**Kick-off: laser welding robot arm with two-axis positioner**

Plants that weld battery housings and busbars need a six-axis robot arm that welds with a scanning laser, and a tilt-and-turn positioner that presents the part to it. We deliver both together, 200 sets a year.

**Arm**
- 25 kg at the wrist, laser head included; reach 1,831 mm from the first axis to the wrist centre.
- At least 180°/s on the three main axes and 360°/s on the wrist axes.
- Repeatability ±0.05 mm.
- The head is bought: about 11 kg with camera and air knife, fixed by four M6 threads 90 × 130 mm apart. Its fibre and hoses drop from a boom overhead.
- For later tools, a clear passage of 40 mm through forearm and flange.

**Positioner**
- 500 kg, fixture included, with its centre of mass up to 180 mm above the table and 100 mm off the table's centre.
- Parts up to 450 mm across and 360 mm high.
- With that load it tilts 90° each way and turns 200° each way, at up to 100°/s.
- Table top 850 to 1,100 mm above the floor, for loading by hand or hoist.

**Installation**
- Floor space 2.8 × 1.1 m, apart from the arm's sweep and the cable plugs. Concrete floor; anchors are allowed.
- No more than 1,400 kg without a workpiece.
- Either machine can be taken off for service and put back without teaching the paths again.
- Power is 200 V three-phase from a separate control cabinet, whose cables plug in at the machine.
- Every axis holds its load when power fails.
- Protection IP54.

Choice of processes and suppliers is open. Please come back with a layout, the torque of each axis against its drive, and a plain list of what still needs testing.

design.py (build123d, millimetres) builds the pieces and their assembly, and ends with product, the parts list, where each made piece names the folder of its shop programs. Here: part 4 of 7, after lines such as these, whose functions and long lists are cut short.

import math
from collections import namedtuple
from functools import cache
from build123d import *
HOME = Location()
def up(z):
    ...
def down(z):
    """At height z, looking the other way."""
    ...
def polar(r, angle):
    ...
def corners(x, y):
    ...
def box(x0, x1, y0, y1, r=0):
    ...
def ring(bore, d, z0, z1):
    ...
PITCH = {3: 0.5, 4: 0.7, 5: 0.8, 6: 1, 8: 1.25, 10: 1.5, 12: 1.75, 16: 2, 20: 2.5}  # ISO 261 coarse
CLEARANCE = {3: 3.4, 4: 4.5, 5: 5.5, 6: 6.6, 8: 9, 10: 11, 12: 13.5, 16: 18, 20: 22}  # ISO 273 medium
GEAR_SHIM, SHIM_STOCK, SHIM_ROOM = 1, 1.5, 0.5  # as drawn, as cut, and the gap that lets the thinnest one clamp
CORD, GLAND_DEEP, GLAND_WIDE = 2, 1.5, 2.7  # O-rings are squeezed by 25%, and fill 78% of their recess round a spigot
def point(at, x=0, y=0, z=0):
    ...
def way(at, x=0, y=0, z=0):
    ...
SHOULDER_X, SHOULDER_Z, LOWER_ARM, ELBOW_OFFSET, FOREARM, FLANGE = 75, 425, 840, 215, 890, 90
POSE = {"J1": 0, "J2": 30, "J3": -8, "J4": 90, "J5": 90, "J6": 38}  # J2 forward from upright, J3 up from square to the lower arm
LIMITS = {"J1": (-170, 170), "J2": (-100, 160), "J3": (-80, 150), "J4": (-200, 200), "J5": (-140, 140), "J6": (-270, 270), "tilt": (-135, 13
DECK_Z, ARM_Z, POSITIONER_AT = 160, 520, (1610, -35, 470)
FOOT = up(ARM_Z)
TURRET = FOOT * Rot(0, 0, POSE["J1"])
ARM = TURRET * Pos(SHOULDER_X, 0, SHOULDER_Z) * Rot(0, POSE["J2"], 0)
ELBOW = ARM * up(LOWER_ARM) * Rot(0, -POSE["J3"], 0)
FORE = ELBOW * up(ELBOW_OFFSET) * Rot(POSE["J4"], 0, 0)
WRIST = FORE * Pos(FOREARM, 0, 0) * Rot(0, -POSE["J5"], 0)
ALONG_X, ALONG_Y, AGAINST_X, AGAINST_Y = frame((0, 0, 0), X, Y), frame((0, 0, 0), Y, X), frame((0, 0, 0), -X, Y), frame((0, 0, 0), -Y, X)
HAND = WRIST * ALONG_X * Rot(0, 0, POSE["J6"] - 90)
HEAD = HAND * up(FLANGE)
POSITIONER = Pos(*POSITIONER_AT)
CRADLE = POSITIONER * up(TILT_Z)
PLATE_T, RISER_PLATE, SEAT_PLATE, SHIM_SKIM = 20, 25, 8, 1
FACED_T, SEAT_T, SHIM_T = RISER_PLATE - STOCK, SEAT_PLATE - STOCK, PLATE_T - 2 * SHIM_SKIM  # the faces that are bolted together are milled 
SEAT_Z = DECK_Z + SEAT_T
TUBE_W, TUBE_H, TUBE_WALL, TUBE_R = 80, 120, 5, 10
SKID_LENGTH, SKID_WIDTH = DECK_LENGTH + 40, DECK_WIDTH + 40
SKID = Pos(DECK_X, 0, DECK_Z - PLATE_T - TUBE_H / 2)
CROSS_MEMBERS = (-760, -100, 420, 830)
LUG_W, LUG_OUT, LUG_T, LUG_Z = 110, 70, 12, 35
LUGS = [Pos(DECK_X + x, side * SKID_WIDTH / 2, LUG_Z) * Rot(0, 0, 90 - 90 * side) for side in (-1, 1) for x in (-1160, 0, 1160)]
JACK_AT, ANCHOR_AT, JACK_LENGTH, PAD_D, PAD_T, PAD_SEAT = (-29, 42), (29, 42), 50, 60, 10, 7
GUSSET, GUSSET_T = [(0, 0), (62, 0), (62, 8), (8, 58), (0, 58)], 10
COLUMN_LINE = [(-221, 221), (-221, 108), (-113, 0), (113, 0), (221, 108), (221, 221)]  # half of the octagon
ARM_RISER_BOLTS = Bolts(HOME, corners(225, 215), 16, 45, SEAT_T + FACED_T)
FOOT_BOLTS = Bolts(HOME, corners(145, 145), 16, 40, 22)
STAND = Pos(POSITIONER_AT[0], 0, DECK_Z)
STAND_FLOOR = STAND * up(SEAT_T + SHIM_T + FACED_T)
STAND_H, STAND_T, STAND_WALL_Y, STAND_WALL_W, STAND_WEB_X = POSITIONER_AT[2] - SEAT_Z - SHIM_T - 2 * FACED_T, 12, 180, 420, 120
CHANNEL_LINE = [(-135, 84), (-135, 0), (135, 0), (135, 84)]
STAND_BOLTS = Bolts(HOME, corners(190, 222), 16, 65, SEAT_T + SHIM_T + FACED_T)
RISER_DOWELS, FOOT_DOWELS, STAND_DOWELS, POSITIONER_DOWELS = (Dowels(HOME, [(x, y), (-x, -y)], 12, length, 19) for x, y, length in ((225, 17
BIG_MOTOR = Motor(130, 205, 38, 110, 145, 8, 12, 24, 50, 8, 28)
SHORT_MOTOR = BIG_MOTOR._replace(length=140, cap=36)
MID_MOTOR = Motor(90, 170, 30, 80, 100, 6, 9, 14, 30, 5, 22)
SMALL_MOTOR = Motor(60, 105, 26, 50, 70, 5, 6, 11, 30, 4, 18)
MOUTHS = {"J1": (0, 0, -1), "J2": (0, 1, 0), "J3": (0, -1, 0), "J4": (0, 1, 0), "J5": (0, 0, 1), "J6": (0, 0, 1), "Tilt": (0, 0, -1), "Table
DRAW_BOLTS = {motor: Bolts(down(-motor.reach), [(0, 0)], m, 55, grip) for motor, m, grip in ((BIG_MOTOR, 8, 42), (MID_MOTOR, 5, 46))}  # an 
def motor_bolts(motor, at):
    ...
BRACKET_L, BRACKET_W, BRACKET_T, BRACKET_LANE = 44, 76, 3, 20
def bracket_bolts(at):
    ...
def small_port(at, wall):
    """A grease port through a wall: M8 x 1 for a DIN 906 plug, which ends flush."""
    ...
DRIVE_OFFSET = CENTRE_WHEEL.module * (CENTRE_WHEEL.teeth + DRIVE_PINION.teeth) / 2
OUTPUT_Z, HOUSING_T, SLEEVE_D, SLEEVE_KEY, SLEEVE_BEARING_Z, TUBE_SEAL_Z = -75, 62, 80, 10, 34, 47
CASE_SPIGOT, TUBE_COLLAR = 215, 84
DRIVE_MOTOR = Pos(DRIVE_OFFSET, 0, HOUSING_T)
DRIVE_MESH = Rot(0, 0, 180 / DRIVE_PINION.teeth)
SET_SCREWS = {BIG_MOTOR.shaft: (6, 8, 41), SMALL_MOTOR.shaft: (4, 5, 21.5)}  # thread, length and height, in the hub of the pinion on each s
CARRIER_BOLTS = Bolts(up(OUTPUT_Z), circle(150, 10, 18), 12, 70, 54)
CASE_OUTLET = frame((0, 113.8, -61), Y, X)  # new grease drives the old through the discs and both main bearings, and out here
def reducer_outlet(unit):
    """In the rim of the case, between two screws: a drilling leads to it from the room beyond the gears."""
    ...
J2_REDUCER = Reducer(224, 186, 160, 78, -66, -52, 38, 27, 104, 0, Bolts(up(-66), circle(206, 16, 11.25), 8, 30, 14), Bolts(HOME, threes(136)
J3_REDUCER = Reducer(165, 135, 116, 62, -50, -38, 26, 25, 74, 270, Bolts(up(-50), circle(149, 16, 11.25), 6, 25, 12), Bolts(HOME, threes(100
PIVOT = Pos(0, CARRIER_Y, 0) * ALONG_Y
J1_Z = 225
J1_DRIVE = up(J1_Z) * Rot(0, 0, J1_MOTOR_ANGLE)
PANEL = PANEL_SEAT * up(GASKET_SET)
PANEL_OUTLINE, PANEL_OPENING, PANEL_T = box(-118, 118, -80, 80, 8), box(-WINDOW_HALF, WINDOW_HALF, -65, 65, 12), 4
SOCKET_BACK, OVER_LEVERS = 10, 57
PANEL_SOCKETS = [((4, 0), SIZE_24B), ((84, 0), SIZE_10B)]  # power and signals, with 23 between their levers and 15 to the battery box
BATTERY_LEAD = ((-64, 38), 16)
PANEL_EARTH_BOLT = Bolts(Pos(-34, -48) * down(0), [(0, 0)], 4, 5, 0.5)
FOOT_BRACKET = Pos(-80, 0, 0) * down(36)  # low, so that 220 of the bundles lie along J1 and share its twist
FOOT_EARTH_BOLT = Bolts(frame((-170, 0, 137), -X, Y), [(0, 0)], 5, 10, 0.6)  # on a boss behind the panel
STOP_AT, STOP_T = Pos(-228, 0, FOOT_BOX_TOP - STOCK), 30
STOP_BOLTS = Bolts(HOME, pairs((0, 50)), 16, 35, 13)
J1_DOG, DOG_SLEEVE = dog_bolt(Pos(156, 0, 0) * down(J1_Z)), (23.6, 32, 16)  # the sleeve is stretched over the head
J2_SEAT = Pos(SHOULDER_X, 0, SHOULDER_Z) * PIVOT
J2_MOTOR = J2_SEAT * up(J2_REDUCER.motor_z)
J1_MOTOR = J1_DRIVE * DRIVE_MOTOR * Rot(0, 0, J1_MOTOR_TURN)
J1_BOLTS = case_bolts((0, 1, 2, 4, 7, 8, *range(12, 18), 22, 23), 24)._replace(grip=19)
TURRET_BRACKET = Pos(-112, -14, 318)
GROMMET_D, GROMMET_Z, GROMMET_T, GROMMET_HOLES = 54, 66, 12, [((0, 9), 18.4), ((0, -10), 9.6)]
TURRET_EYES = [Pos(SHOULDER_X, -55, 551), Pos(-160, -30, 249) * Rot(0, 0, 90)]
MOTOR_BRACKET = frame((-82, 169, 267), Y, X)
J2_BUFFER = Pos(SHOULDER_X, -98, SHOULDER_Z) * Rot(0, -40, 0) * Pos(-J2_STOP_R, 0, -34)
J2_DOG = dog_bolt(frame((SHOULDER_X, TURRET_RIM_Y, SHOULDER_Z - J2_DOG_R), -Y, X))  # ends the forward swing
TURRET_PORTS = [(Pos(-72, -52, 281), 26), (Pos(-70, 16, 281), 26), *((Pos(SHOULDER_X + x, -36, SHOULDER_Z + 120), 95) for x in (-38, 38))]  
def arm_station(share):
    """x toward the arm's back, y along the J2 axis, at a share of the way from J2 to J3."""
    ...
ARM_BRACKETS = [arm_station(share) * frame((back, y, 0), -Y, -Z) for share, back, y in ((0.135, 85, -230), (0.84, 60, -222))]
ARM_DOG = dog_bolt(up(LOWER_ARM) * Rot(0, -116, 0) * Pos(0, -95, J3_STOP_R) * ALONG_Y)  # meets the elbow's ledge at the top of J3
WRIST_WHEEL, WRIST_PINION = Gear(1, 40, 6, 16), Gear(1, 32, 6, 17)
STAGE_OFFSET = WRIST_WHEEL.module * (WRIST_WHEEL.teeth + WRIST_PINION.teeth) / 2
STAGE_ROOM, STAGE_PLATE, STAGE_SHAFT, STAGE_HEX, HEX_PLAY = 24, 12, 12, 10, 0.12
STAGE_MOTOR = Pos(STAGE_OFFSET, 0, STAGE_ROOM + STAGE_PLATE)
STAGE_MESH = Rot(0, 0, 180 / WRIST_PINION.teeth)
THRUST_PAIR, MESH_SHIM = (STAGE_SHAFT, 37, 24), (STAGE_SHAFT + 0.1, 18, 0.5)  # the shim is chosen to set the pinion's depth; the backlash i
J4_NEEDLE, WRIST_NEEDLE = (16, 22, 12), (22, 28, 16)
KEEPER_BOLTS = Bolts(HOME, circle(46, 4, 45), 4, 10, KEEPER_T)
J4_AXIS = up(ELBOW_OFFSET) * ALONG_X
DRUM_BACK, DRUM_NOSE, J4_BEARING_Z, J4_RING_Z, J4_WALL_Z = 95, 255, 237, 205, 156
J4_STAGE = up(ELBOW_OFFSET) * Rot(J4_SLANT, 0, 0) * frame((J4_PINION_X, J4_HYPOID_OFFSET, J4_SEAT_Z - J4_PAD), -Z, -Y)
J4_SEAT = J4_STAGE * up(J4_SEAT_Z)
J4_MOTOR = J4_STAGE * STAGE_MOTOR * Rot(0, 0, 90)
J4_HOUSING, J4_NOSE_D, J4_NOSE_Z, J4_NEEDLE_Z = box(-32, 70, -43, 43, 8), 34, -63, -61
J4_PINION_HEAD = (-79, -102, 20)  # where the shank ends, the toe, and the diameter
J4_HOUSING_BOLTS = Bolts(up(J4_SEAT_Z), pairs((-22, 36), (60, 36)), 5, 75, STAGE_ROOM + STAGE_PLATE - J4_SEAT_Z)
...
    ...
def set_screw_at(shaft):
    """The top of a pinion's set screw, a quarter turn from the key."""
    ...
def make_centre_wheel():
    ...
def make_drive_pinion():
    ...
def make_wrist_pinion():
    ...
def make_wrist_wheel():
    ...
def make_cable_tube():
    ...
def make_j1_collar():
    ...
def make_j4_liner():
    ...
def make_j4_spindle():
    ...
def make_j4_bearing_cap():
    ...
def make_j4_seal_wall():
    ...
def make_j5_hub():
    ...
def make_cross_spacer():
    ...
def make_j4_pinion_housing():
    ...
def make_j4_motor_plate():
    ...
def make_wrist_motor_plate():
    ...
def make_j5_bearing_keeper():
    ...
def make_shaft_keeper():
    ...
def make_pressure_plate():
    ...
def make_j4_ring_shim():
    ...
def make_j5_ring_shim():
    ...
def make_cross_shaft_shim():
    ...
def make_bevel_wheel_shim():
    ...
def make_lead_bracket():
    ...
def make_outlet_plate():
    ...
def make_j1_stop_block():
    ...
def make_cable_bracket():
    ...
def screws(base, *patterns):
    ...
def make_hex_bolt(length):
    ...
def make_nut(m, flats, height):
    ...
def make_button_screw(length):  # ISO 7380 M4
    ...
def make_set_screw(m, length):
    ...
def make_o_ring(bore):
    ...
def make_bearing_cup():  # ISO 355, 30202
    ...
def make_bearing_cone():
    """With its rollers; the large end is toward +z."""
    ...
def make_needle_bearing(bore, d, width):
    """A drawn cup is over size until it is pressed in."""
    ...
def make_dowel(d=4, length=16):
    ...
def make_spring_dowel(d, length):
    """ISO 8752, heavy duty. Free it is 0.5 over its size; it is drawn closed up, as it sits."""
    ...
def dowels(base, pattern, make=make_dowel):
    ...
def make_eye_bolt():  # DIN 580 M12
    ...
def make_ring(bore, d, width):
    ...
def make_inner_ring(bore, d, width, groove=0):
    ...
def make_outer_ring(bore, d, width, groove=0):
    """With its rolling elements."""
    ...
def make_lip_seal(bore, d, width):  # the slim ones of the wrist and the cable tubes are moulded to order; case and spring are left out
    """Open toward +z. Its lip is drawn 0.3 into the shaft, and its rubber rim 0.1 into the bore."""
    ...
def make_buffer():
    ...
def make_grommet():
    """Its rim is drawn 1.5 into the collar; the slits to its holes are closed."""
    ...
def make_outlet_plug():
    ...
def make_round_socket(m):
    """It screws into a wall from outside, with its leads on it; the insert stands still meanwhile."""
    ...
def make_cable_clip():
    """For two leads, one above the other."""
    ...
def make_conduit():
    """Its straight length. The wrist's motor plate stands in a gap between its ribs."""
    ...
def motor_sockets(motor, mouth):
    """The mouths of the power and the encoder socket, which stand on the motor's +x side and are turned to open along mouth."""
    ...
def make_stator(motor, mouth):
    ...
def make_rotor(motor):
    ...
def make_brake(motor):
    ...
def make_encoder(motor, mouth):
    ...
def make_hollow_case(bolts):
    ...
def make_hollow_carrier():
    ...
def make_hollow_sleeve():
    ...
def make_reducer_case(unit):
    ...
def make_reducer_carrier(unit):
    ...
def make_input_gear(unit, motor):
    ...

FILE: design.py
def make_hypoid_pinion(needle, neck, toe, d):
    """From its threaded end to the toe of its head; the needles run on its hardened shank."""
    seat, shank, shoulder = STAGE_SHAFT / 2, needle[0] / 2, -THRUST_PAIR[2] - MESH_SHIM[2]
    with BuildPart() as pinion:
        turn([(0, 23.2), (4, 23.2), (4, -0.5), (seat, -0.5), (seat, shoulder), (7.9, shoulder), (shank, shoulder - 1), (shank, neck), (d / 2, neck - 2), (d / 2 - 1, toe), (0, toe)])
        pad(hexagon(STAGE_HEX - HEX_PLAY), -0.5, WRIST_WHEEL.z1 - 1)
    return pinion.part


def make_j6_ring_gear():
    with BuildPart() as gear:
        turn(J6_RING)
        pad(spline_teeth(CROSS_SPLINE, *SPLINE_HUB, SPLINE_PLAY), J5_RING_Z, CROSS_NUT_Z, mode=Mode.SUBTRACT)
    return gear.part


def make_bevel_pinion():
    with BuildPart() as pinion:
        turn(BEVEL_PINION)
        pad(spline_teeth(CROSS_SPLINE, *SPLINE_SHAFT), CROSS_SPLINE.z0, CROSS_SPLINE.z1)
    return pinion.part


def make_scan_head():
    with BuildPart() as head:
        pad(box(142, 265, -50, 135, 5), ADAPTER_T, 125)
        chamfer(head.faces().sort_by(Axis.Z)[-1].edges(), 3)
        pad(box(84, 142, -15, 140, 4), 42, 98)
        pad(box(150, 257, 70, 126, 4), 125, 131)
        turn([(0, -128), (36, -128), (36, -118), (43, -118), (43, -100), (40, -100), (40, -50), (0, -50)], Pos(BEAM_X, 0) * UPRIGHT)
        turn(ring(0, 36, 135, 185), Pos(185, 0, -12) * UPRIGHT)
        turn(ring(0, 20, 135, 150), Pos(CONTROL_X, 0) * UPRIGHT)
        pierce(corners(46, 20), 6, 128, 131, Pos(203, 98))
        machine(HEAD_BOLTS.tapped() + FIBRE_PORT.tapped() + GALVO_BOLTS.tapped() + CAMERA_BOLTS.tapped())
    return head.part


def make_camera_module():
    with BuildPart() as module:
        pad(box(265, 300, -20, 128, 4), 25, 118)
        pad(box(300, 392, 45, 122, 8), 35, 108)
        turn(ring(0, 44, 108, 122), Pos(345, 84))
        for x in HOSE_X:
            turn(ring(0, 14, 122, 140), Pos(x, 0) * UPRIGHT)
        pad(box(388, 416, 45, 75, 3), BEAM_Z - 14, BEAM_Z + 14)
        machine(CAMERA_BOLTS.clear() + SENSOR_PORT.tapped() + FILTER_PORT.tapped())
    return module.part


def make_galvo_cap():
    with BuildPart() as cap:
        pad(box(148, 215, -22, 48, 6), 125, 150)
        chamfer(cap.faces().sort_by(Axis.Z)[-1].edges(), 3)
        machine(GALVO_BOLTS.sunk(25))
    return cap.part


def make_earth_brush():
    with BuildPart() as brush:
        pad(box(-30, 30, -9, 9, 4), 0, BRUSH_BOLTS.grip)
        pad(box(-14, 14, -9, 9, 2), 0, 60)
        pad(box(-10, 10, -6, 6), 60, -OUTPUT_Z)
        pierce(BRUSH_BOLTS.points, CLEARANCE[5], 0, BRUSH_BOLTS.grip)
    return brush.part


def make_air_knife():
    with BuildPart() as knife:
        pad(box(42, 80, -22, 22, 3), JET_T, JET_T + 62)
        pad(box(40, 45, -18, 18), JET_T + 30, JET_T + 31, mode=Mode.SUBTRACT)
        machine(KNIFE_BOLTS.tapped())
    return knife.part


# ---- Words of the product ----
YELLOW, BLACK, GRAPHITE, WHITE = "#f2cf12 paint", "#17191d paint", "#2a2b2e paint", "white paint"
S235, S355, DC01, C45, GEAR_STEEL = "mild steel S235", "structural steel S355", "steel DC01", "steel C45", "case-hardening steel 16MnCr5"
GREY_IRON, DUCTILE_IRON, A356, AL6061 = "cast iron", "ductile iron", "aluminium A356", "aluminium 6061-T6"  # the foundry delivers the links of A356 solution treated and aged (T6)
RUBBER, FOAM, ACETAL = "rubber NBR", "foam", "acetal (POM)"


def made(folder, material, finish):
    return {"folder": folder, "material": material, "finish": finish}


def copies(name, count, first=1):
    return [f"{name}-{k}" for k in range(first, first + count)]


def stud(m, z0, z1, fine=0):
    return [{"male": True, "d": m, "pitch": fine or PITCH[m], "from": [0, 0, z0], "to": [0, 0, z1]}]


def port(m, z0, z1):
    return [{**stud(m, z0, z1)[0], "male": False}]


def plug_thread(at):
    """The grease outlet of a bought reducer."""
    hole = small_port(at, 0)
    return [{"male": False, "d": hole.d, "pitch": hole.fine, "from": point(at), "to": point(hole.at, z=-hole.thread)}]


def hinge(name, on, at):
    """A shaft that turns without end about the z of at; its body has the same name."""
    return {"name": name, "type": "hinge", "on": on, "moves": name, "at": point(at), "axis": way(at, z=1)}


def axis(name, on, moves, at):
    return {**hinge(name, on, at), "moves": moves, "range": [end - POSE.get(name, 0) for end in LIMITS[name]]}

# ---- Wiring ----
# The controller stands in a cabinet of its own; its cables end at the sockets of the foot and of the junction box.
# Rails, all from the controller: 200 V three-phase from one servo amplifier an axis, at the currents of AMPS (peaks: J1, J2 41 A; tilt, table 34 A; J3 18 A; J4 to J6 6 A);
# 24 V, 0.8 A a brake, from its brake output; 5 V, 0.15 A an encoder, beside the pair of its serial input; 6 V, 1 mA an encoder, from the cabinet's own cells for the counts of tilt and table.
# 6 V from four cells on the foot keeps the arm's counts through the battery board.
# The motors are wound for 190 V of back-EMF at their top speed: J1 0.78 N m/A, J2 0.62, J3 to J6 0.63, tilt and table 0.70. Each amplifier holds the mean torque to its drive's rating.
# The cabinet's two-channel stop circuit opens the amplifiers' contactor and the brake outputs, so that all brakes close.
# Motors and brakes are reached by "Arm power", "Wrist power" and "Positioner power", encoders by "Arm signal", "Wrist signal" and "Positioner signal".
# The last two poles of a power socket are the earth terminals of its frame, which make first and break last; the bonds from them are as thick as the phases.
ARM_MOTORS = {"J1": (BIG_MOTOR, TURRET * J1_MOTOR), "J2": (BIG_MOTOR, TURRET * J2_MOTOR), "J3": (MID_MOTOR, ELBOW * J3_MOTOR), "J4": (SMALL_MOTOR, ELBOW * J4_MOTOR),
              "J5": (SMALL_MOTOR, FORE * WRIST_MOTORS[0]), "J6": (SMALL_MOTOR, FORE * WRIST_MOTORS[1])}
POSITIONER_MOTORS = {"Tilt": (SHORT_MOTOR, CRADLE * TILT_MOTOR), "Table": (SHORT_MOTOR, CRADLE * TABLE_MOTOR)}
BODY_MOTORS, FOREARM_MOTORS = ({name: ARM_MOTORS[name] for name in names} for names in (("J1", "J2", "J3", "J4"), ("J5", "J6")))
AMPS = {"J1": 16.5, "J2": 17, "J3": 9, "J4": 2.2, "J5": 2.2, "J6": 2.2, "Tilt": 14.3, "Table": 14.5}
PHASES = {130: ("M23", "4 mm2 PTFE flex 600 V"), 90: ("M17", "AWG14 flex 600 V"), 60: ("M12 power", "AWG22 flex 600 V")}
PAIR_D, PAIR_PINS = 2.5, (3, 4, 5)  # an encoder's data pair has a screen of its own and bears 800 degrees of twist a metre; its other four wires lie loose beside it
ENCODER_CORES = (("+5V", "red", 0.15), ("0V", "black", 0.15), ("SD+", "white", 0.02), ("SD-", "blue", 0.02), ("screen", "green", 0))


def plugs(motors, signal):
    ends = {}
    for name, (motor, at) in motors.items():
        mouth = at * motor_sockets(motor, MOUTHS[name])[signal]
        ends[name] = {"on": f"{name} motor {'encoder' if signal else 'stator'}-1", "by": "M12 8" if signal else PHASES[motor.size][0] + " 6",
                      "at": point(mouth), "out": way(mouth, z=1), "keyed": "labelled with its axis"}
    return ends


def bulkhead(host, housing, at, poles, amps, y=0):
    """The contacts of one rating in a housing. The modules are crimped and tested on the bench, and clipped in once the harness is laid."""
    return {"on": host, "drawn": housing, "by": f"heavy-duty {poles}", "amps": amps, "at": point(at, y=y, z=-SOCKET_BACK), "out": way(at, z=-1), "fitted_in_place": True, "keyed": "coding pins"}


def tie(number, at, side, d):
    return {"tie": f"Cable bracket-{number}", "at": point(at, 0, side * BRACKET_LANE, BRACKET_T + d / 2), "along": way(at, x=1)}


def elbow_socket(signal, outside):
    """Where the arm's harness and the wrist's part: the plug outside the elbow, or the back of its socket."""
    at, name, by = ELBOW * ELBOW_SOCKETS[signal][0], ("Wrist power", "Wrist signal")[signal], ("M23 12", "M17 17")[signal]
    if outside:
        return {"on": f"{name} socket-1", "by": by, "at": point(at, z=ROUND_SOCKET_OUT), "out": way(at, z=1)}
    return {"on": "Elbow housing-1", "drawn": f"{name} socket-1", "by": by, "at": point(at, z=-ROUND_SOCKET_IN), "out": way(at, z=-1)}


def earth(screw, base, bolt, side):
    return {"on": screw, "by": f"ring M{bolt.m}", "at": point(base * bolt.at, side * bolt.m, 0, 2), "out": way(base * bolt.at, x=side), "row": way(base * bolt.at, z=1)}


def earth_wires(first, *ends):
    return [["PE", f"socket.{pin}", f"{end}.1", "4 mm2 flex green-yellow", 0] for pin, end in enumerate(ends, first)]


def led(at, *points):
    return [point(at, *p) for p in points]


def power_cores(name, motor):
    size, amps = PHASES[motor.size][1], AMPS[name]
    return [(f"{name} U", size + " red", amps), (f"{name} V", size + " white", amps), (f"{name} W", size + " black", amps), ("PE", size + " green-yellow", 0),
            (f"{name} BK+", "AWG22 flex brown", 0.8), (f"{name} BK-", "AWG22 flex blue", 0.8)]


def far_end(name, pin, poles):
    """The plug and pin at which a core from a base socket ends: on its motor, or for J5 and J6 at the elbow."""
    return ("wrist", pin + poles * list(FOREARM_MOTORS).index(name)) if name in FOREARM_MOTORS else (name, pin)


def power_wires(motors):
    """J1 to J3, tilt and table take a 40 A module each. The wrist's phases, and after them its earths and all brakes, go to the 10 A modules."""
    cores = [(motor != SMALL_MOTOR and pin <= 4, pin > 3, "%s.%d" % far_end(name, pin, 6), *core) for name, (motor, _) in motors.items() for pin, core in enumerate(power_cores(name, motor), 1)]
    heavy, light = [core for core in cores if core[0]], sorted((core for core in cores if not core[0]), key=lambda core: core[1])
    return [[net, f"{end}.{pin}", far, wire, load] for end, group in (("socket", heavy), ("light", light)) for pin, (_, _, far, net, wire, load) in enumerate(group, 1)]


def encoder_cores(name):
    """Three pairs and the screen's drain wire, which has a pin of its own at every plug."""
    return [*((f"{name} {net}", colour, amps) for net, colour, amps in ENCODER_CORES), ("BAT" + name.lstrip("J"), "orange", 0.001), ("GND", "grey", 0.001)]


def encoder_lines(lines):
    """Wires and cables. A line is its axis, its seven pins at the start, and the plug and the pin after which it ends."""
    wires, cables = [], []
    for name, starts, end, last in lines:
        cores = [(pin, start, *core) for pin, (start, core) in enumerate(zip(starts, encoder_cores(name)), 1)]
        wires += [[net, "%s.%d" % start, f"{end}.{last + pin}", f"AWG26 PTFE flex {colour}", amps] for pin, start, net, colour, amps in cores if pin not in PAIR_PINS]
        cables.append({"kind": "3x0.14 screened twisted-pair PTFE robot cable", "d": PAIR_D, "from": "socket", "to": end,
                       "cores": [[net, str(start[1]), str(last + pin), colour, amps] for pin, start, net, colour, amps in cores if pin in PAIR_PINS]})
    return {"wires": wires, "cables": cables}


def pins(end, k, count):
    """The k-th group of count pins of a plug."""
    return [(end, count * k + pin) for pin in range(1, count + 1)]


def arm_harness(signal, lengths):
    """From the foot's socket up through J1, and along the back of the lower arm to the elbow. Its plugs pass the tube of J1 one by one."""
    side, length = 1 - 2 * signal, iter(lengths)
    socket, ((_, lane), d) = FOOT * PANEL * Pos(*PANEL_SOCKETS[signal][0], PANEL_T), GROMMET_HOLES[signal]
    ends = {**plugs(BODY_MOTORS, signal), "wrist": elbow_socket(signal, True)}
    holds = {"foot": tie(1, FOOT * FOOT_BRACKET, -side, d), "grommet": {"by": "J1 grommet-1", "after": "J1 grommet-1", "at": point(TURRET, 0, lane, J1_Z + GROMMET_Z + GROMMET_T / 2), "along": way(TURRET, z=1)},
             "turret": tie(2, TURRET * TURRET_BRACKET, side, d), "motors": tie(3, TURRET * MOTOR_BRACKET, -side, 7 if signal else 14), "lower": tie(4, ARM * ARM_BRACKETS[0], side, 20),
             "upper": tie(5, ARM * ARM_BRACKETS[1], side, 20), "elbow": tie(6, ELBOW * ELBOW_BRACKET, side, 20) if signal else tie(7, ELBOW * SHELF_BRACKET, side, 14)}
    cover = "conduit 16" if signal else "sleeve"
    over = [led(ARM, (-70, -240, 850), (-10, -150, 945)), led(ELBOW, (15, 75, 125), (45, 120, 135)), led(ELBOW, (15, 110, 105), (70, 212, 85), (125, 234, 40)), led(ELBOW, (20, 110, 150), (45, 235, 215), (100, 240, 231))]
    under = [led(ARM, (-55, -250, 780), (90, -255, 800)) + led(ELBOW, (245, -165, 35)), led(ELBOW, (255, 110, 90), (175, 185, 125), (80, 170, 115)), led(ELBOW, (258, 130, 55), (215, 232, 42), (150, 244, 15)),
             led(ELBOW, (255, 115, 110), (205, 230, 180), (140, 235, 197))]
    runs = [{"via": ["breakout" if signal else "socket", next(length), "foot"], "cover": "sleeve"},
            {"via": ["foot", next(length), *led(FOOT, (-6, 13 * side, 55), (4, lane, 170)), "grommet", next(length), *led(TURRET, (-42, 4 if signal else 12, 346 - 10 * signal)), "turret"], "cover": "sleeve"},
            {"via": ["turret", next(length), *led(TURRET, (-185, 30 + 15 * side, 322 + 8 * side), (-180, 135, 280 + 18 * side)), "motors"], "cover": "sleeve"},
            {"via": ["motors", next(length), *led(TURRET, (-8 - 10 * side, 180, 322)), "J1"], "cover": "sleeve"},
            {"via": ["motors", next(length), *led(TURRET, (90, 185 - 10 * side, 275 + 10 * side)), "J2"], "cover": "sleeve"},
            {"via": ["turret", next(length), *led(TURRET, (-205 - 20 * side, -75, 305), (-180 - 15 * side, -205 - 15 * side, 290), (-75, -265 - 10 * side, 370)), "lower"], "cover": cover},
            {"via": ["lower", next(length), *(point(ARM * arm_station(share), 68 - BRACKET_LANE * side, -238) for share in (0.35, 0.6)), "upper"], "cover": cover},
            *({"via": [start, next(length), *points, end], "cover": cover if end == "elbow" else "sleeve"}
              for (start, end), points in zip((("upper", "elbow"), ("elbow", "J3"), ("elbow", "J4"), ("elbow", "wrist")), under if signal else over))]
    harness = {"name": "Arm " + ("signal" if signal else "power"), "after": "Wrist back screw-1", "ends": ends, "holds": holds, "runs": runs}
    if not signal:
        ends |= {"socket": bulkhead("Connector panel-1", "Power socket-1", socket, 14, 40, -15), "light": bulkhead("Connector panel-1", "Power socket-1", socket, 29, 10, 25),
                 "earth": earth("Earth screw-3", FOOT, FOOT_EARTH_BOLT, 1), "panel": earth("Panel earth screw-1", FOOT * PANEL, PANEL_EARTH_BOLT, -1)}
        runs += [{"via": ["light", next(length), "foot"], "cover": "sleeve"}, ["socket", next(length), "earth"], ["socket", next(length), "panel"]]
        return {**harness, "wires": [*power_wires(ARM_MOTORS), *earth_wires(13, "earth", "panel")]}
    ends |= {"socket": bulkhead("Connector panel-1", "Signal socket-1", socket, 42, 10), "feeds": {"board": "Battery board-1", "ref": "J2"}, "sense": {"board": "Battery board-1", "ref": "J3"}}
    holds["breakout"] = {"at": point(socket, -35, -25, -SOCKET_BACK - 50), "along": way(socket, -1, -0.6, -0.7)}  # the battery pairs leave the bundle here, for the board
    runs += [["socket", next(length), "breakout"], ["breakout", next(length), "feeds"], ["socket", next(length), "sense"]]
    lines = encoder_lines((name, pins("socket", k, 5) + pins("feeds", k, 2), *far_end(name, 0, 7)) for k, name in enumerate(ARM_MOTORS))
    lines["wires"] += [["SENSE", "sense.1", "socket.31", "AWG26 yellow", 0.001], ["GND", "sense.2", "socket.32", "AWG26 grey", 0.001]]
    return {**harness, **lines}


def wrist_harness(signal, lengths):
    """From the elbow's socket to J5 and J6, a thin lead for each. J4 winds them round the guide pipe, between a tie and a clip. It is renewed on its own: its plugs pass the socket's hole."""
    side, length, bracket = 1 - 2 * signal, iter(lengths), ELBOW * J4_AXIS * LEAD_BRACKETS[signal]
    holds, runs = {}, []
    for name, lane, height in zip(FOREARM_MOTORS, (1, -1), CLIP_HEIGHTS):
        holds[f"{name} tie"] = {"tie": f"Lead bracket-{signal + 1}", "at": point(bracket, LEAD_R - LEAD_D / 2, side * lane * LEAD_LANE, LEAD_TIE_Z), "along": way(ELBOW, x=1)}
        holds[f"{name} clip"] = {"by": ("Power clip-1", "Signal clip-1")[signal], "at": point(FORE * FORE_CLIPS[signal], 0, CLIP_REACH, height), "along": way(FORE, x=1)}
        angle = side * (LEAD_ANGLE - 9 * lane)
        winding = [(*polar((PIPE_D + LINER_BORE) / 4, angle + share * POSE["J4"]), x) for share, x in ((-0.1, 190), (-0.1, 260), (0.35, 330))]
        runs.append({"via": ["socket", next(length), point(ELBOW * J4_AXIS, *polar(50, angle - 32 * side), 105), f"{name} tie", next(length), *led(ELBOW * J4_AXIS, *winding), f"{name} clip",
                             next(length), *led(FORE, (450, -32, 42 * side)), name], "cover": "sleeve"})
    harness = {"name": "Wrist " + ("signal" if signal else "power"), "after": "Wrist back screw-1", "ends": {"socket": elbow_socket(signal, False), **plugs(FOREARM_MOTORS, signal)}, "holds": holds, "runs": runs}
    if signal:
        return {**harness, **encoder_lines((name, pins("socket", k, 7), name, 0) for k, name in enumerate(FOREARM_MOTORS))}
    return {**harness, "wires": [[net, f"socket.{6 * k + pin}", f"{name}.{pin}", wire + " PTFE", load] for k, name in enumerate(FOREARM_MOTORS) for pin, (net, wire, load) in enumerate(power_cores(name, SMALL_MOTOR), 1)]}


def positioner_harness(signal, lengths):
    """From the junction box to the tilt motor, and under the frame, up the idle cheek and through the trunnion to the table motor."""
    side, length = 2 * signal - 1, iter(lengths)
    socket, ends = SOCKET_PLATE * Pos(*JUNCTION_SOCKETS[signal][0], PANEL_T), plugs(POSITIONER_MOTORS, signal)
    holds = {name: tie(number, at, -side, 5 if signal else 10) for name, number, at in (
        ("drive", 10, POSITIONER * FRAME_BRACKETS[2]), ("idle", 9, POSITIONER * FRAME_BRACKETS[1]), ("cheek", 8, POSITIONER * FRAME_BRACKETS[0]), ("cradle", 11, CRADLE * CRADLE_BRACKET))}
    start = "socket" if signal else "fork"
    runs = [{"via": [start, next(length), *led(POSITIONER * PORT, (15 * side + 5, -18, -108), (6 * side, 0, -BOOT_L), (6 * side, 0, 0), (12 * side - 15, 28, 92)), "Tilt"], "cover": "sleeve"},
            {"via": [start, next(length), *led(POSITIONER, (25 * side, 320, 60), (22 * side, 270, 22)), "drive", next(length), "idle", next(length), *led(POSITIONER, (22 * side, -245, 22), (22 * side, -292, 70)), "cheek"],
             "cover": "sleeve"},
            {"via": ["cheek", next(length), *led(CRADLE, (14 * side, -342, -50), (9 * side, -305, 2), (9 * side, -180, 4), (14 * side, -130, -28)), "cradle", next(length), "Table"], "cover": "sleeve"}]
    harness = {"name": "Positioner " + ("signal" if signal else "power"), "after": "Hatch gasket-1", "ends": ends, "holds": holds, "runs": runs}
    if signal:
        ends["socket"] = bulkhead("Socket plate-1", "Signal socket-2", socket, 42, 10)
        return {**harness, **encoder_lines((name, pins("socket", k, 7), name, 0) for k, name in enumerate(POSITIONER_MOTORS))}
    ends |= {"socket": bulkhead("Socket plate-1", "Positioner socket-1", socket, 10, 40, 10), "light": bulkhead("Socket plate-1", "Positioner socket-1", socket, 12, 10, -25),
             "earth": earth("Earth screw-1", CRADLE, EARTH_BOLT, -1), "frame": earth("Earth screw-2", POSITIONER, FRAME_EARTH_BOLT, 1)}
    runs.append(["cradle", next(length), *led(CRADLE, (*EARTH_HOLE, -5), (*EARTH_HOLE, 24)), "earth"])
    runs.append(["socket", next(length), *led(POSITIONER, (-50, 350, 105)), "frame"])
    holds["fork"] = {"at": point(socket, z=-SOCKET_BACK - 40), "along": way(socket, z=-1)}
    runs += [["socket", next(length), "fork"], ["light", next(length), "fork"]]
    return {**harness, "wires": [*power_wires(POSITIONER_MOTORS), *earth_wires(9, "frame", "earth")]}


def head_line(name, kind, d, on, start, points, length):
    """A line that rises from the head toward the boom on the wall."""
    *way_points, last = [Vector(start) + Vector(p) for p in points]
    ends = {"head": {"on": on, "by": "fitting" if "hose" in kind else "lead", "at": point(HEAD, *start), "out": way(HEAD, y=1)},
            "boom": {"by": "open", "body": "hand", "at": point(HEAD, *last), "out": way(HEAD, y=-1)}}
    return {"name": name, "ends": ends, "runs": [["head", length, *led(HEAD, *way_points), "boom"]], "cables": [{"kind": kind, "d": d, "from": "head", "to": "boom"}]}


def head_hose(name, first, points, second, length):
    """A thin hose on the head; an end is its copy, its place and the way out."""
    ends = {end: {"on": on, "by": "fitting", "at": point(HEAD, *at), "out": way(HEAD, *out)} for end, (on, at, out) in (("first", first), ("second", second))}
    return {"name": name, "ends": ends, "runs": [["first", length, *led(HEAD, *points), "second"]], "cables": [{"kind": "blue PU hose 6x4", "d": 6, "from": "first", "to": "second"}]}


HARNESSES = [
    arm_harness(False, [235, 335, 150, 310, 180, 280, 765, 668, 485, 240, 405, 420, 250, 145, 120]),
    arm_harness(True, [175, 335, 150, 375, 280, 315, 780, 668, 620, 455, 435, 455, 75, 140, 165]),
    wrist_harness(False, [120, 328, 150, 140, 328, 185]),
    wrist_harness(True, [120, 318, 190, 140, 321, 150]),
    positioner_harness(False, [325, 275, 365, 280, 465, 150, 225, 165, 45, 55]),
    positioner_harness(True, [375, 310, 365, 280, 445, 165]),
    {"name": "Battery", "after": "Board screw-1", "runs": [["cells", 60, "board"]],
     "ends": {"cells": {"on": "Battery box-1", "by": "lead", "at": point(FOOT * PANEL, *BATTERY_LEAD[0], PANEL_T), "out": way(FOOT, x=1)}, "board": {"board": "Battery board-1", "ref": "J1"}},
     "wires": [["CELLS", "cells.1", "board.1", "AWG24 red", 0.02], ["GND", "cells.2", "board.2", "AWG24 black", 0.02]]},
    head_line("Laser fibre", "yellow armoured fibre", 12, "Fibre plug-1", (FIBRE_X, FIBRE_TOP, BEAM_Z), [(50, 130, 10), (200, 180, 40), (360, 230, 70), (420, 420, 90)], 690),
    head_line("Head control", "black screened hybrid cable", 11, "Scan head-1", (CONTROL_X, 150, BEAM_Z), [(50, 200, 60), (85, 510, 130)], 550),
    *(head_line(name, "blue PU hose", 8, "Camera module-1", (x, 140, BEAM_Z), [(0, 220, 50), (-5, 520, 125)], 545) for name, x in zip(("Water in", "Water out"), HOSE_X)),
    head_line("Air supply", "blue PU hose", 8, "Camera module-1", (FILTER_X + 3, 75, BEAM_Z), [(0, 280, 50), (-16, 585, 120)], 605),
    head_hose("Jet air", ("Air filter-1", (FILTER_X, 30, BEAM_Z - 18), (0, 0, -1)), [(415, -20, 0), (400, -160, 20)], ("Air knife-1", (BEAM_X + 80, -195, BEAM_Z), (1, 0, 0)), 400),
    head_hose("Plug water in", ("Fibre plug-1", (FIBRE_X + 11, 270, BEAM_Z), (0.6, 0.8, 0)), [(210, 335, 40), (310, 260, 40)], ("Camera module-1", (320, 122, 50), (0, 1, 0)), 410),
    head_hose("Plug water out", ("Fibre plug-1", (FIBRE_X - 11, 270, BEAM_Z), (-0.6, 0.8, 0)), [(40, 320, 60), (0, 230, 55)], ("Scan head-1", (84, 120, 55), (-1, 0, 0)), 370),
    head_hose("Water return", ("Galvo cap-1", (215, 10, 136), (1, 0, 0)), [(265, 25, 165)], ("Camera module-1", (283, 80, 118), (0, 0, 1)), 150),
    head_hose("Mirror water", ("Scan head-1", (84, 70, 85), (-1, 0, 0)), [(-30, 65, 95), (-30, 5, 95)], ("Galvo cap-1", (148, 10, 136), (-1, 0, 0)), 400),
]


if __name__ == "__main__":
    assembly = Compound(children=[
        *[lug * Pos(*JACK_AT, -LUG_Z) * make_levelling_pad() for lug in LUGS],  # Levelling pad
        *[SKID * Pos(x, 0) * Rot(0, 0, 90) * make_cross_member() for x in CROSS_MEMBERS],  # Cross member
        *[SKID * Rot(0, 0, a) * Pos(0, (TUBE_W - SKID_WIDTH) / 2) * make_skid_rail() for a in (0, 180)],  # Skid rail
        *[SKID * Rot(0, 0, a) * Pos(0, (TUBE_W - SKID_LENGTH) / 2) * make_skid_end() for a in (90, 270)],  # Skid end
        up(DECK_Z - PLATE_T) * make_deck(),  # Deck-1
        up(DECK_Z) * make_arm_pad(),  # Arm pad-1
        STAND * make_stand_pad(),  # Stand pad-1
        *[lug * make_floor_lug() for lug in LUGS],  # Floor lug
        *[lug * Pos(-GUSSET_T / 2, 0, LUG_T) * ALONG_X * make_gusset() for lug in LUGS],  # Gusset
        *[lug * Pos(*JACK_AT, PAD_SEAT + JACK_LENGTH - LUG_Z) * make_hex_bolt(JACK_LENGTH) for lug in LUGS],  # Jack screw
        *[lug * Pos(*JACK_AT, -8) * make_nut(16, 24, 8) for lug in LUGS],  # Jack nut
        *[lug * Pos(*ANCHOR_AT, LUG_T) * make_hex_bolt(LUG_Z + LUG_T) for lug in LUGS],  # Floor anchor
        up(SEAT_Z) * make_arm_riser_base(),  # Arm riser base-1
        up(SEAT_Z + FACED_T) * Rot(0, 0, 0) * Pos(0, COLUMN_LINE[0][1]) * AGAINST_Y * make_column_half(),  # Column half-1
        up(SEAT_Z + FACED_T) * Rot(0, 0, 180) * Pos(0, COLUMN_LINE[0][1]) * AGAINST_Y * make_column_half(),  # Column half-2
        up(ARM_Z - FACED_T) * make_arm_riser_top(),  # Arm riser top-1
        *screws(up(DECK_Z), ARM_RISER_BOLTS),  # Riser screw
        *dowels(up(SEAT_Z), RISER_DOWELS),  # Mounting dowel
        *dowels(FOOT, FOOT_DOWELS),  # Mounting dowel
        STAND * up(SEAT_T) * make_shim_plate(),  # Shim plate-1
        STAND * up(SEAT_T + SHIM_T) * make_stand_base(),  # Stand base-1
        *[STAND_FLOOR * Rot(0, 0, a) * Pos(STAND_WEB_X, 0) * ALONG_X * make_stand_web() for a in (0, 180)],  # Stand web
        *[STAND_FLOOR * Rot(0, 0, a) * Pos(0, -STAND_WALL_Y) * AGAINST_Y * make_stand_wall() for a in (0, 180)],  # Stand wall
        *[STAND_FLOOR * Rot(0, 0, a) * Pos(0, STAND_WALL_Y + STAND_T + CHANNEL_LINE[0][1]) * AGAINST_Y * make_stand_channel() for a in (0, 180)],  # Stand channel
        STAND_FLOOR * up(STAND_H) * make_stand_top(),  # Stand top-1
        STAND_FLOOR * Pos(STAND_WALL_W / 2, 0) * ALONG_X * make_sign_plate(),  # Sign plate-1
        *screws(STAND, STAND_BOLTS),  # Stand screw
        *dowels(STAND * up(SEAT_T), STAND_DOWELS),  # Stand dowel
        *dowels(POSITIONER, POSITIONER_DOWELS),  # Mounting dowel
        FOOT * make_foot(),  # Foot-1
        FOOT * FOOT_BRACKET * make_cable_bracket(),  # Cable bracket-1
        *screws(FOOT, bracket_bolts(FOOT_BRACKET)),  # Bracket screw
        *screws(FOOT, FOOT_BOLTS),  # Foot screw
        FOOT * STOP_AT * make_j1_stop_block(),  # J1 stop block-1
        *screws(FOOT * STOP_AT, STOP_BOLTS),  # Stop screw
        FOOT * J1_DRIVE * make_hollow_case(J1_BOLTS),  # J1 reducer case-1
        FOOT * J1_DRIVE * make_hollow_carrier(),  # J1 reducer carrier-1
        FOOT * J1_DRIVE * make_hollow_sleeve(),  # J1 reducer sleeve-1
        FOOT * J1_DRIVE * CASE_OUTLET * make_set_screw(8, 8),  # Small grease plug-1
        FOOT * J1_DRIVE * make_cable_tube(),  # Cable tube-1
        *screws(FOOT * J1_DRIVE, CARRIER_BOLTS),  # Carrier screw
        FOOT * J1_DRIVE * make_centre_wheel(),  # Centre wheel-1
        FOOT * J1_DRIVE * up(SLEEVE_BEARING_Z) * make_inner_ring(80, 100, 10, groove=1),  # Sleeve bearing inner ring-1
        FOOT * J1_DRIVE * up(SLEEVE_BEARING_Z) * make_outer_ring(80, 100, 10, groove=1),  # Sleeve bearing outer ring-1
        TURRET * make_turret(),  # Turret-1
        *screws(TURRET, J1_DOG),  # J1 stop dog
        *screws(TURRET, J2_DOG),  # J2 stop dog
        *screws(ARM, ARM_DOG),  # J3 stop dog
        *screws(ELBOW, J3_DOG),  # J3 stop dog
        *[at * dog.at * make_ring(*DOG_SLEEVE) for at, dog in ((TURRET, J1_DOG), (TURRET, J2_DOG), (ARM, ARM_DOG), (ELBOW, J3_DOG))],  # Dog sleeve
        FOOT * J1_DRIVE * down(0) * up(-GLAND_DEEP / 2) * make_o_ring(CASE_SPIGOT),  # Case O-ring-1
        TURRET * J2_SEAT * down(0) * up(-GLAND_DEEP / 2) * make_o_ring(J2_REDUCER.o_ring),  # J2 carrier O-ring-1
        *screws(FOOT * J1_DRIVE, J1_BOLTS),  # Case screw
        TURRET * TURRET_BRACKET * make_cable_bracket(),  # Cable bracket-2
        *screws(TURRET, bracket_bolts(TURRET_BRACKET)),  # Bracket screw
        TURRET * TURRET_EYES[0] * make_eye_bolt(),  # Eye bolt-1
        *[TURRET * at * make_set_screw(10, 8) for at, _ in TURRET_PORTS],  # Grease plug
        TURRET * MOTOR_BRACKET * make_cable_bracket(),  # Cable bracket-3
        *screws(TURRET, bracket_bolts(MOTOR_BRACKET)),  # Bracket screw
        TURRET * J2_BUFFER * make_buffer(),  # Buffer-1
        ARM * make_lower_arm(),  # Lower arm-1
        ARM * PIVOT * make_reducer_case(J2_REDUCER),  # J2 reducer case-1
        ARM * PIVOT * reducer_outlet(J2_REDUCER) * make_set_screw(8, 8),  # Small grease plug-2
        TURRET * J2_SEAT * make_reducer_carrier(J2_REDUCER),  # J2 reducer carrier-1
        *screws(ARM * PIVOT, J2_REDUCER.case_bolts),  # J2 case screw
        ARM * up(LOWER_ARM) * PIVOT * make_reducer_case(J3_REDUCER),  # J3 reducer case-1
        ARM * up(LOWER_ARM) * PIVOT * reducer_outlet(J3_REDUCER) * make_set_screw(8, 8),  # Small grease plug-3
        ELBOW * PIVOT * make_reducer_carrier(J3_REDUCER),  # J3 reducer carrier-1
        *screws(ARM * up(LOWER_ARM) * PIVOT, J3_REDUCER.case_bolts),  # J3 case screw
        ARM * ARM_BRACKETS[0] * make_cable_bracket(),  # Cable bracket-4
        *screws(ARM, bracket_bolts(ARM_BRACKETS[0])),  # Bracket screw
        ARM * ARM_BRACKETS[1] * make_cable_bracket(),  # Cable bracket-5
        *screws(ARM, bracket_bolts(ARM_BRACKETS[1])),  # Bracket screw
        *screws(TURRET * J2_SEAT, J2_REDUCER.carrier_bolts),  # J2 carrier screw
        TURRET * J2_MOTOR * up(-GLAND_DEEP / 2) * make_o_ring(BIG_MOTOR.spigot),  # Large motor O-ring-1
        TURRET * J2_MOTOR * make_stator(BIG_MOTOR, MOUTHS["J2"]),  # J2 motor stator-1
        TURRET * J2_MOTOR * make_rotor(BIG_MOTOR),  # J2 motor rotor-1
        TURRET * J2_MOTOR * make_brake(BIG_MOTOR),  # J2 motor brake-1
        TURRET * J2_MOTOR * make_encoder(BIG_MOTOR, MOUTHS["J2"]),  # J2 motor encoder-1
        TURRET * J2_SEAT * make_input_gear(J2_REDUCER, BIG_MOTOR),  # J2 input gear-1
        *screws(TURRET * J2_MOTOR, DRAW_BOLTS[BIG_MOTOR]),  # J2 draw bolt
        *screws(TURRET * J2_MOTOR, motor_bolts(BIG_MOTOR, HOME)),  # Large motor screw
        FOOT * J1_DRIVE * down(TUBE_SEAL_Z + 8) * make_lip_seal(64, 80, 8),  # Tube seal-1
        TURRET * up(J1_Z) * make_j1_collar(),  # J1 collar-1
        TURRET * up(J1_Z + GROMMET_Z) * make_grommet(),  # J1 grommet-1
        TURRET * J1_MOTOR * up(-GLAND_DEEP / 2) * make_o_ring(BIG_MOTOR.spigot),  # Large motor O-ring-2
        TURRET * J1_MOTOR * make_stator(BIG_MOTOR, MOUTHS["J1"]),  # J1 motor stator-1
        FOOT * J1_DRIVE * DRIVE_MOTOR * DRIVE_MESH * make_rotor(BIG_MOTOR),  # J1 motor rotor-1
        TURRET * J1_MOTOR * make_brake(BIG_MOTOR),  # J1 motor brake-1
        TURRET * J1_MOTOR * make_encoder(BIG_MOTOR, MOUTHS["J1"]),  # J1 motor encoder-1
        FOOT * J1_DRIVE * Pos(DRIVE_OFFSET, 0) * DRIVE_MESH * make_drive_pinion(),  # Drive pinion-1
        FOOT * J1_DRIVE * Pos(DRIVE_OFFSET, 0) * DRIVE_MESH * set_screw_at(BIG_MOTOR.shaft) * make_set_screw(*SET_SCREWS[BIG_MOTOR.shaft][:2]),  # Drive set screw-1
        *screws(TURRET * J1_MOTOR, motor_bolts(BIG_MOTOR, HOME)),  # Large motor screw
        ELBOW * make_elbow_housing(),  # Elbow housing-1
        ELBOW * ELBOW_BRACKET * make_cable_bracket(),  # Cable bracket-6
        *screws(ELBOW, bracket_bolts(ELBOW_BRACKET)),  # Bracket screw
        ELBOW * ELBOW_PORTS[0][0] * make_set_screw(10, 8),  # Grease plug-5
        ELBOW * ELBOW_PORTS[1][0] * make_set_screw(10, 8),  # Grease plug-6
        ELBOW * ELBOW_PORTS[2][0] * make_set_screw(10, 8),  # Grease plug-7
        ELBOW * J4_VENT * make_set_screw(10, 8),  # Grease plug-8
        ELBOW * PIVOT * down(0) * up(-GLAND_DEEP / 2) * make_o_ring(J3_REDUCER.o_ring),  # J3 carrier O-ring-1
        ELBOW * OUTLET * make_outlet_plate(),  # Outlet plate-1
        *screws(ELBOW * OUTLET, OUTLET_BOLTS),  # Outlet screw
        ELBOW * OUTLET * up(OUTLET_T) * make_outlet_plug(),  # Outlet plug-1
        ELBOW * SHELF_BRACKET * make_cable_bracket(),  # Cable bracket-7
        *screws(ELBOW, bracket_bolts(SHELF_BRACKET)),  # Bracket screw
        ELBOW * ELBOW_SOCKETS[0][0] * make_round_socket(ELBOW_SOCKETS[0][1]),  # Wrist power socket-1
        ELBOW * ELBOW_SOCKETS[1][0] * make_round_socket(ELBOW_SOCKETS[1][1]),  # Wrist signal socket-1

        *[ELBOW * at * make_pressure_plate() for at in PRESSURE_PLACES],  # Pressure plate
        *screws(ELBOW * PIVOT, J3_REDUCER.carrier_bolts),  # J3 carrier screw
        ELBOW * J3_SPIGOT_FLOOR * up(GLAND_DEEP / 2) * make_o_ring(J3_O_RING),  # J3 motor O-ring-1
        ELBOW * J3_MOTOR * make_stator(MID_MOTOR, MOUTHS["J3"]),  # J3 motor stator-1
        ELBOW * J3_MOTOR * make_rotor(MID_MOTOR),  # J3 motor rotor-1
        ELBOW * J3_MOTOR * make_brake(MID_MOTOR),  # J3 motor brake-1
        ELBOW * J3_MOTOR * make_encoder(MID_MOTOR, MOUTHS["J3"]),  # J3 motor encoder-1
        ELBOW * PIVOT * make_input_gear(J3_REDUCER, MID_MOTOR),  # J3 input gear-1
        *screws(ELBOW * J3_MOTOR, DRAW_BOLTS[MID_MOTOR]),  # J3 draw bolt
        *screws(ELBOW * J3_MOTOR, motor_bolts(MID_MOTOR, HOME)),  # J3 motor screw
        ELBOW * J4_AXIS * up(J4_BEARING_Z) * make_inner_ring(100, 140, 16),  # J4 bearing inner ring-1
        ELBOW * J4_AXIS * up(J4_BEARING_Z) * make_outer_ring(100, 140, 16),  # J4 bearing outer ring-1
        ELBOW * J4_AXIS * make_j4_bearing_cap(),  # J4 bearing cap-1
        *screws(ELBOW * J4_AXIS, J4_CAP_BOLTS),  # J4 cap screw
        ELBOW * J4_AXIS * down(274) * make_lip_seal(110, 130, 12),  # J4 front seal-1
        FORE * make_forearm(),  # Forearm-1
        FORE * ALONG_X * up(258) * make_ring(NECK_D - SLEEVE_PRESS, NECK_D + 0.5, 18),  # Wear sleeve-1
        FORE * ALONG_X * make_j4_spindle(),  # J4 spindle-1
        FORE * ALONG_X * up(J4_RING_Z) * make_j4_ring_shim(),  # J4 ring shim-1
        FORE * ALONG_X * turned(J4_RING, J4_RING_BOLTS.clear()),  # J4 ring gear-1
        *screws(FORE * ALONG_X, J4_RING_BOLTS),  # J4 ring screw
        *screws(FORE * ALONG_X, J4_SPINDLE_BOLTS),  # J4 spindle screw
        ELBOW * J4_AXIS * make_j4_seal_wall(),  # J4 seal wall-1
        *screws(ELBOW * J4_AXIS, J4_WALL_BOLTS),  # J4 wall screw
        ELBOW * J4_AXIS * up(148) * make_lip_seal(80, 95, 8),  # J4 rear seal-1
        *[ELBOW * J4_AXIS * at * make_lead_bracket() for at in LEAD_BRACKETS],  # Lead bracket
        *[screw for at in LEAD_BRACKETS for screw in screws(ELBOW * J4_AXIS * at, LEAD_BOLTS)],  # Lead bracket screw
        FORE * ALONG_X * make_j4_liner(),  # J4 liner-1
        ELBOW * J4_SEAT * up(-GLAND_DEEP / 2) * make_o_ring(J4_NOSE_D),  # J4 nose O-ring-1
        ELBOW * J4_STAGE * make_j4_pinion_housing(),  # J4 pinion housing-1
        *[ELBOW * J4_STAGE * at * make_set_screw(8, 8) for at, _ in J4_PORTS],  # Small grease plug
        ELBOW * J4_STAGE * up(J4_NEEDLE_Z) * make_needle_bearing(*J4_NEEDLE),  # Needle bearing-1
        ELBOW * J4_STAGE * make_hypoid_pinion(J4_NEEDLE, *J4_PINION_HEAD),  # J4 hypoid pinion-1
        ELBOW * J4_STAGE * down(-THRUST_PAIR[2]) * make_ring(*MESH_SHIM),  # Mesh shim-1
        ELBOW * J4_STAGE * up(-THRUST_PAIR[2]) * make_inner_ring(*THRUST_PAIR),  # Thrust pair inner ring-1
        ELBOW * J4_STAGE * up(-THRUST_PAIR[2]) * make_outer_ring(*THRUST_PAIR),  # Thrust pair outer ring-1
        ELBOW * J4_STAGE * make_shaft_keeper(),  # Shaft keeper-1
        *[at * make_button_screw(KEEPER_BOLTS.length) for at in KEEPER_BOLTS.places(ELBOW * J4_STAGE)],  # Keeper screw
        ELBOW * J4_STAGE * make_wrist_wheel(),  # Wrist wheel-1
        ELBOW * J4_STAGE * up(WRIST_WHEEL.z1) * make_nut(8, 13, 6.8),  # Shaft nut-1
        *[ELBOW * J4_STAGE * up(STAGE_ROOM) * Pos(x, y, -8) * make_dowel() for x, y in J4_DOWELS],  # Dowel
        ELBOW * J4_STAGE * up(STAGE_ROOM) * make_j4_motor_plate(),  # J4 motor plate-1
        ELBOW * J4_MOTOR * up(-GLAND_DEEP / 2) * make_o_ring(SMALL_MOTOR.spigot),  # Small motor O-ring-1
        ELBOW * J4_MOTOR * make_stator(SMALL_MOTOR, MOUTHS["J4"]),  # J4 motor stator-1
        ELBOW * J4_STAGE * STAGE_MOTOR * STAGE_MESH * make_rotor(SMALL_MOTOR),  # J4 motor rotor-1
        ELBOW * J4_MOTOR * make_brake(SMALL_MOTOR),  # J4 motor brake-1
        ELBOW * J4_MOTOR * make_encoder(SMALL_MOTOR, MOUTHS["J4"]),  # J4 motor encoder-1
        ELBOW * J4_STAGE * Pos(STAGE_OFFSET, 0) * STAGE_MESH * make_wrist_pinion(),  # Wrist pinion-1
        ELBOW * J4_STAGE * Pos(STAGE_OFFSET, 0) * STAGE_MESH * set_screw_at(SMALL_MOTOR.shaft) * make_set_screw(*SET_SCREWS[SMALL_MOTOR.shaft][:2]),  # Wrist set screw-1
        *screws(ELBOW * J4_MOTOR, motor_bolts(SMALL_MOTOR, HOME)),  # Small motor screw
        *screws(ELBOW * J4_STAGE, J4_HOUSING_BOLTS),  # J4 housing screw
        FORE * FORE_CLIPS[0] * make_cable_clip(),  # Power clip-1
        *screws(FORE * FORE_CLIPS[0], CLIP_BOLT),  # Clip screw
        FORE * FORE_CLIPS[1] * make_cable_clip(),  # Signal clip-1
        *screws(FORE * FORE_CLIPS[1], CLIP_BOLT),  # Clip screw
        FORE * PLATE_AT * make_wrist_motor_plate(),  # Wrist motor plate-1
        FORE * WRIST_MOTORS[0] * up(-GLAND_DEEP / 2) * make_o_ring(SMALL_MOTOR.spigot),  # Small motor O-ring-2
        FORE * WRIST_MOTORS[0] * make_stator(SMALL_MOTOR, MOUTHS["J5"]),  # J5 motor stator-1
        FORE * WRIST_STAGES[0] * STAGE_MOTOR * STAGE_MESH * make_rotor(SMALL_MOTOR),  # J5 motor rotor-1
        FORE * WRIST_MOTORS[0] * make_brake(SMALL_MOTOR),  # J5 motor brake-1
        FORE * WRIST_MOTORS[0] * make_encoder(SMALL_MOTOR, MOUTHS["J5"]),  # J5 motor encoder-1
        FORE * WRIST_STAGES[0] * Pos(STAGE_OFFSET, 0) * STAGE_MESH * make_wrist_pinion(),  # Wrist pinion-2
        FORE * WRIST_STAGES[0] * Pos(STAGE_OFFSET, 0) * STAGE_MESH * set_screw_at(SMALL_MOTOR.shaft) * make_set_screw(*SET_SCREWS[SMALL_MOTOR.shaft][:2]),  # Wrist set screw-2
        *screws(FORE * WRIST_MOTORS[0], motor_bolts(SMALL_MOTOR, HOME)),  # Small motor screw
        FORE * WRIST_MOTORS[1] * up(-GLAND_DEEP / 2) * make_o_ring(SMALL_MOTOR.spigot),  # Small motor O-ring-3
        FORE * WRIST_MOTORS[1] * make_stator(SMALL_MOTOR, MOUTHS["J6"]),  # J6 motor stator-1
        FORE * WRIST_STAGES[1] * STAGE_MOTOR * STAGE_MESH * make_rotor(SMALL_MOTOR),  # J6 motor rotor-1
        FORE * WRIST_MOTORS[1] * make_brake(SMALL_MOTOR),  # J6 motor brake-1
        FORE * WRIST_MOTORS[1] * make_encoder(SMALL_MOTOR, MOUTHS["J6"]),  # J6 motor encoder-1
        FORE * WRIST_STAGES[1] * Pos(STAGE_OFFSET, 0) * STAGE_MESH * make_wrist_pinion(),  # Wrist pinion-3
        FORE * WRIST_STAGES[1] * Pos(STAGE_OFFSET, 0) * STAGE_MESH * set_screw_at(SMALL_MOTOR.shaft) * make_set_screw(*SET_SCREWS[SMALL_MOTOR.shaft][:2]),  # Wrist set screw-3
        *screws(FORE * WRIST_MOTORS[1], motor_bolts(SMALL_MOTOR, HOME)),  # Small motor screw
        FORE * ALONG_X * make_conduit(),  # Tool conduit-1
        *screws(FORE * PLATE_AT, PLATE_BOLTS),  # Motor plate screw
        *[FORE * PLATE_AT * up(STAGE_PLATE) * Pos(x, y, -8) * make_dowel() for x, y in WRIST_DOWELS],  # Dowel
        FORE * make_wrist_frame(),  # Wrist frame-1
        FORE * J5_AXIS * up(J5_BEARING_Z) * make_inner_ring(90, 115, 13),  # J5 bearing inner ring-1
        FORE * J5_AXIS * up(J5_BEARING_Z) * make_outer_ring(90, 115, 13),  # J5 bearing outer ring-1
        FORE * J5_AXIS * up(J5_RING_Z) * make_j5_bearing_keeper(),  # J5 bearing keeper-1
        *screws(FORE * J5_AXIS, J5_KEEPER_BOLTS),  # J5 keeper screw
        FORE * J5_AXIS * up(J5_INNER + 0.5) * make_lip_seal(98, 110, 6),  # J5 seal-1
        WRIST * AGAINST_Y * make_j5_hub(),  # J5 hub-1
        *dowels(WRIST * AGAINST_Y, J5_DOWELS, make_spring_dowel),  # J5 dowel
        WRIST * AGAINST_Y * down(CROSS_BEARING_Z[0]) * make_bearing_cup(),  # Cross bearing outer ring-1
        WRIST * AGAINST_Y * down(CROSS_BEARING_Z[0]) * make_bearing_cone(),  # Cross bearing inner ring-1
        WRIST * AGAINST_Y * up(CROSS_BEARING_Z[1]) * make_bearing_cup(),  # Cross bearing outer ring-2
        WRIST * AGAINST_Y * up(CROSS_BEARING_Z[1]) * make_bearing_cone(),  # Cross bearing inner ring-2
        WRIST * AGAINST_Y * make_bevel_pinion(),  # J6 bevel pinion-1
        *[WRIST * AGAINST_Y * up(z) * make_cross_shaft_shim() for z in CROSS_SHIMS_Z],  # Cross shaft shim
        WRIST * AGAINST_Y * up(SPACER_Z) * make_cross_spacer(),  # Cross spacer-1
        WRIST * AGAINST_Y * up(J5_RING_Z) * make_j5_ring_shim(),  # J5 ring shim-1
        WRIST * AGAINST_Y * turned(J5_RING, J5_RING_CUTS),  # J5 ring gear-1
        WRIST * make_wrist_body(),  # Wrist body-1
        *[WRIST * at * make_set_screw(8, 8) for at in BEVEL_PORTS],  # Small grease plug
        WRIST * ALONG_X * up(J6_BACK + 0.5) * make_lip_seal(58, 66, 4),  # J6 rear seal-1
        HAND * turned(BEVEL_WHEEL, BEVEL_WHEEL_CUTS),  # J6 bevel wheel-1
        HAND * up(J6_BEARING_Z - GEAR_SHIM) * make_bevel_wheel_shim(),  # Bevel wheel shim-1
        *dowels(HAND, BEVEL_DOWELS, make_spring_dowel),  # J6 dowel
        WRIST * ALONG_X * up(J6_BEARING_Z) * make_inner_ring(80, 110, 13),  # J6 bearing inner ring-1
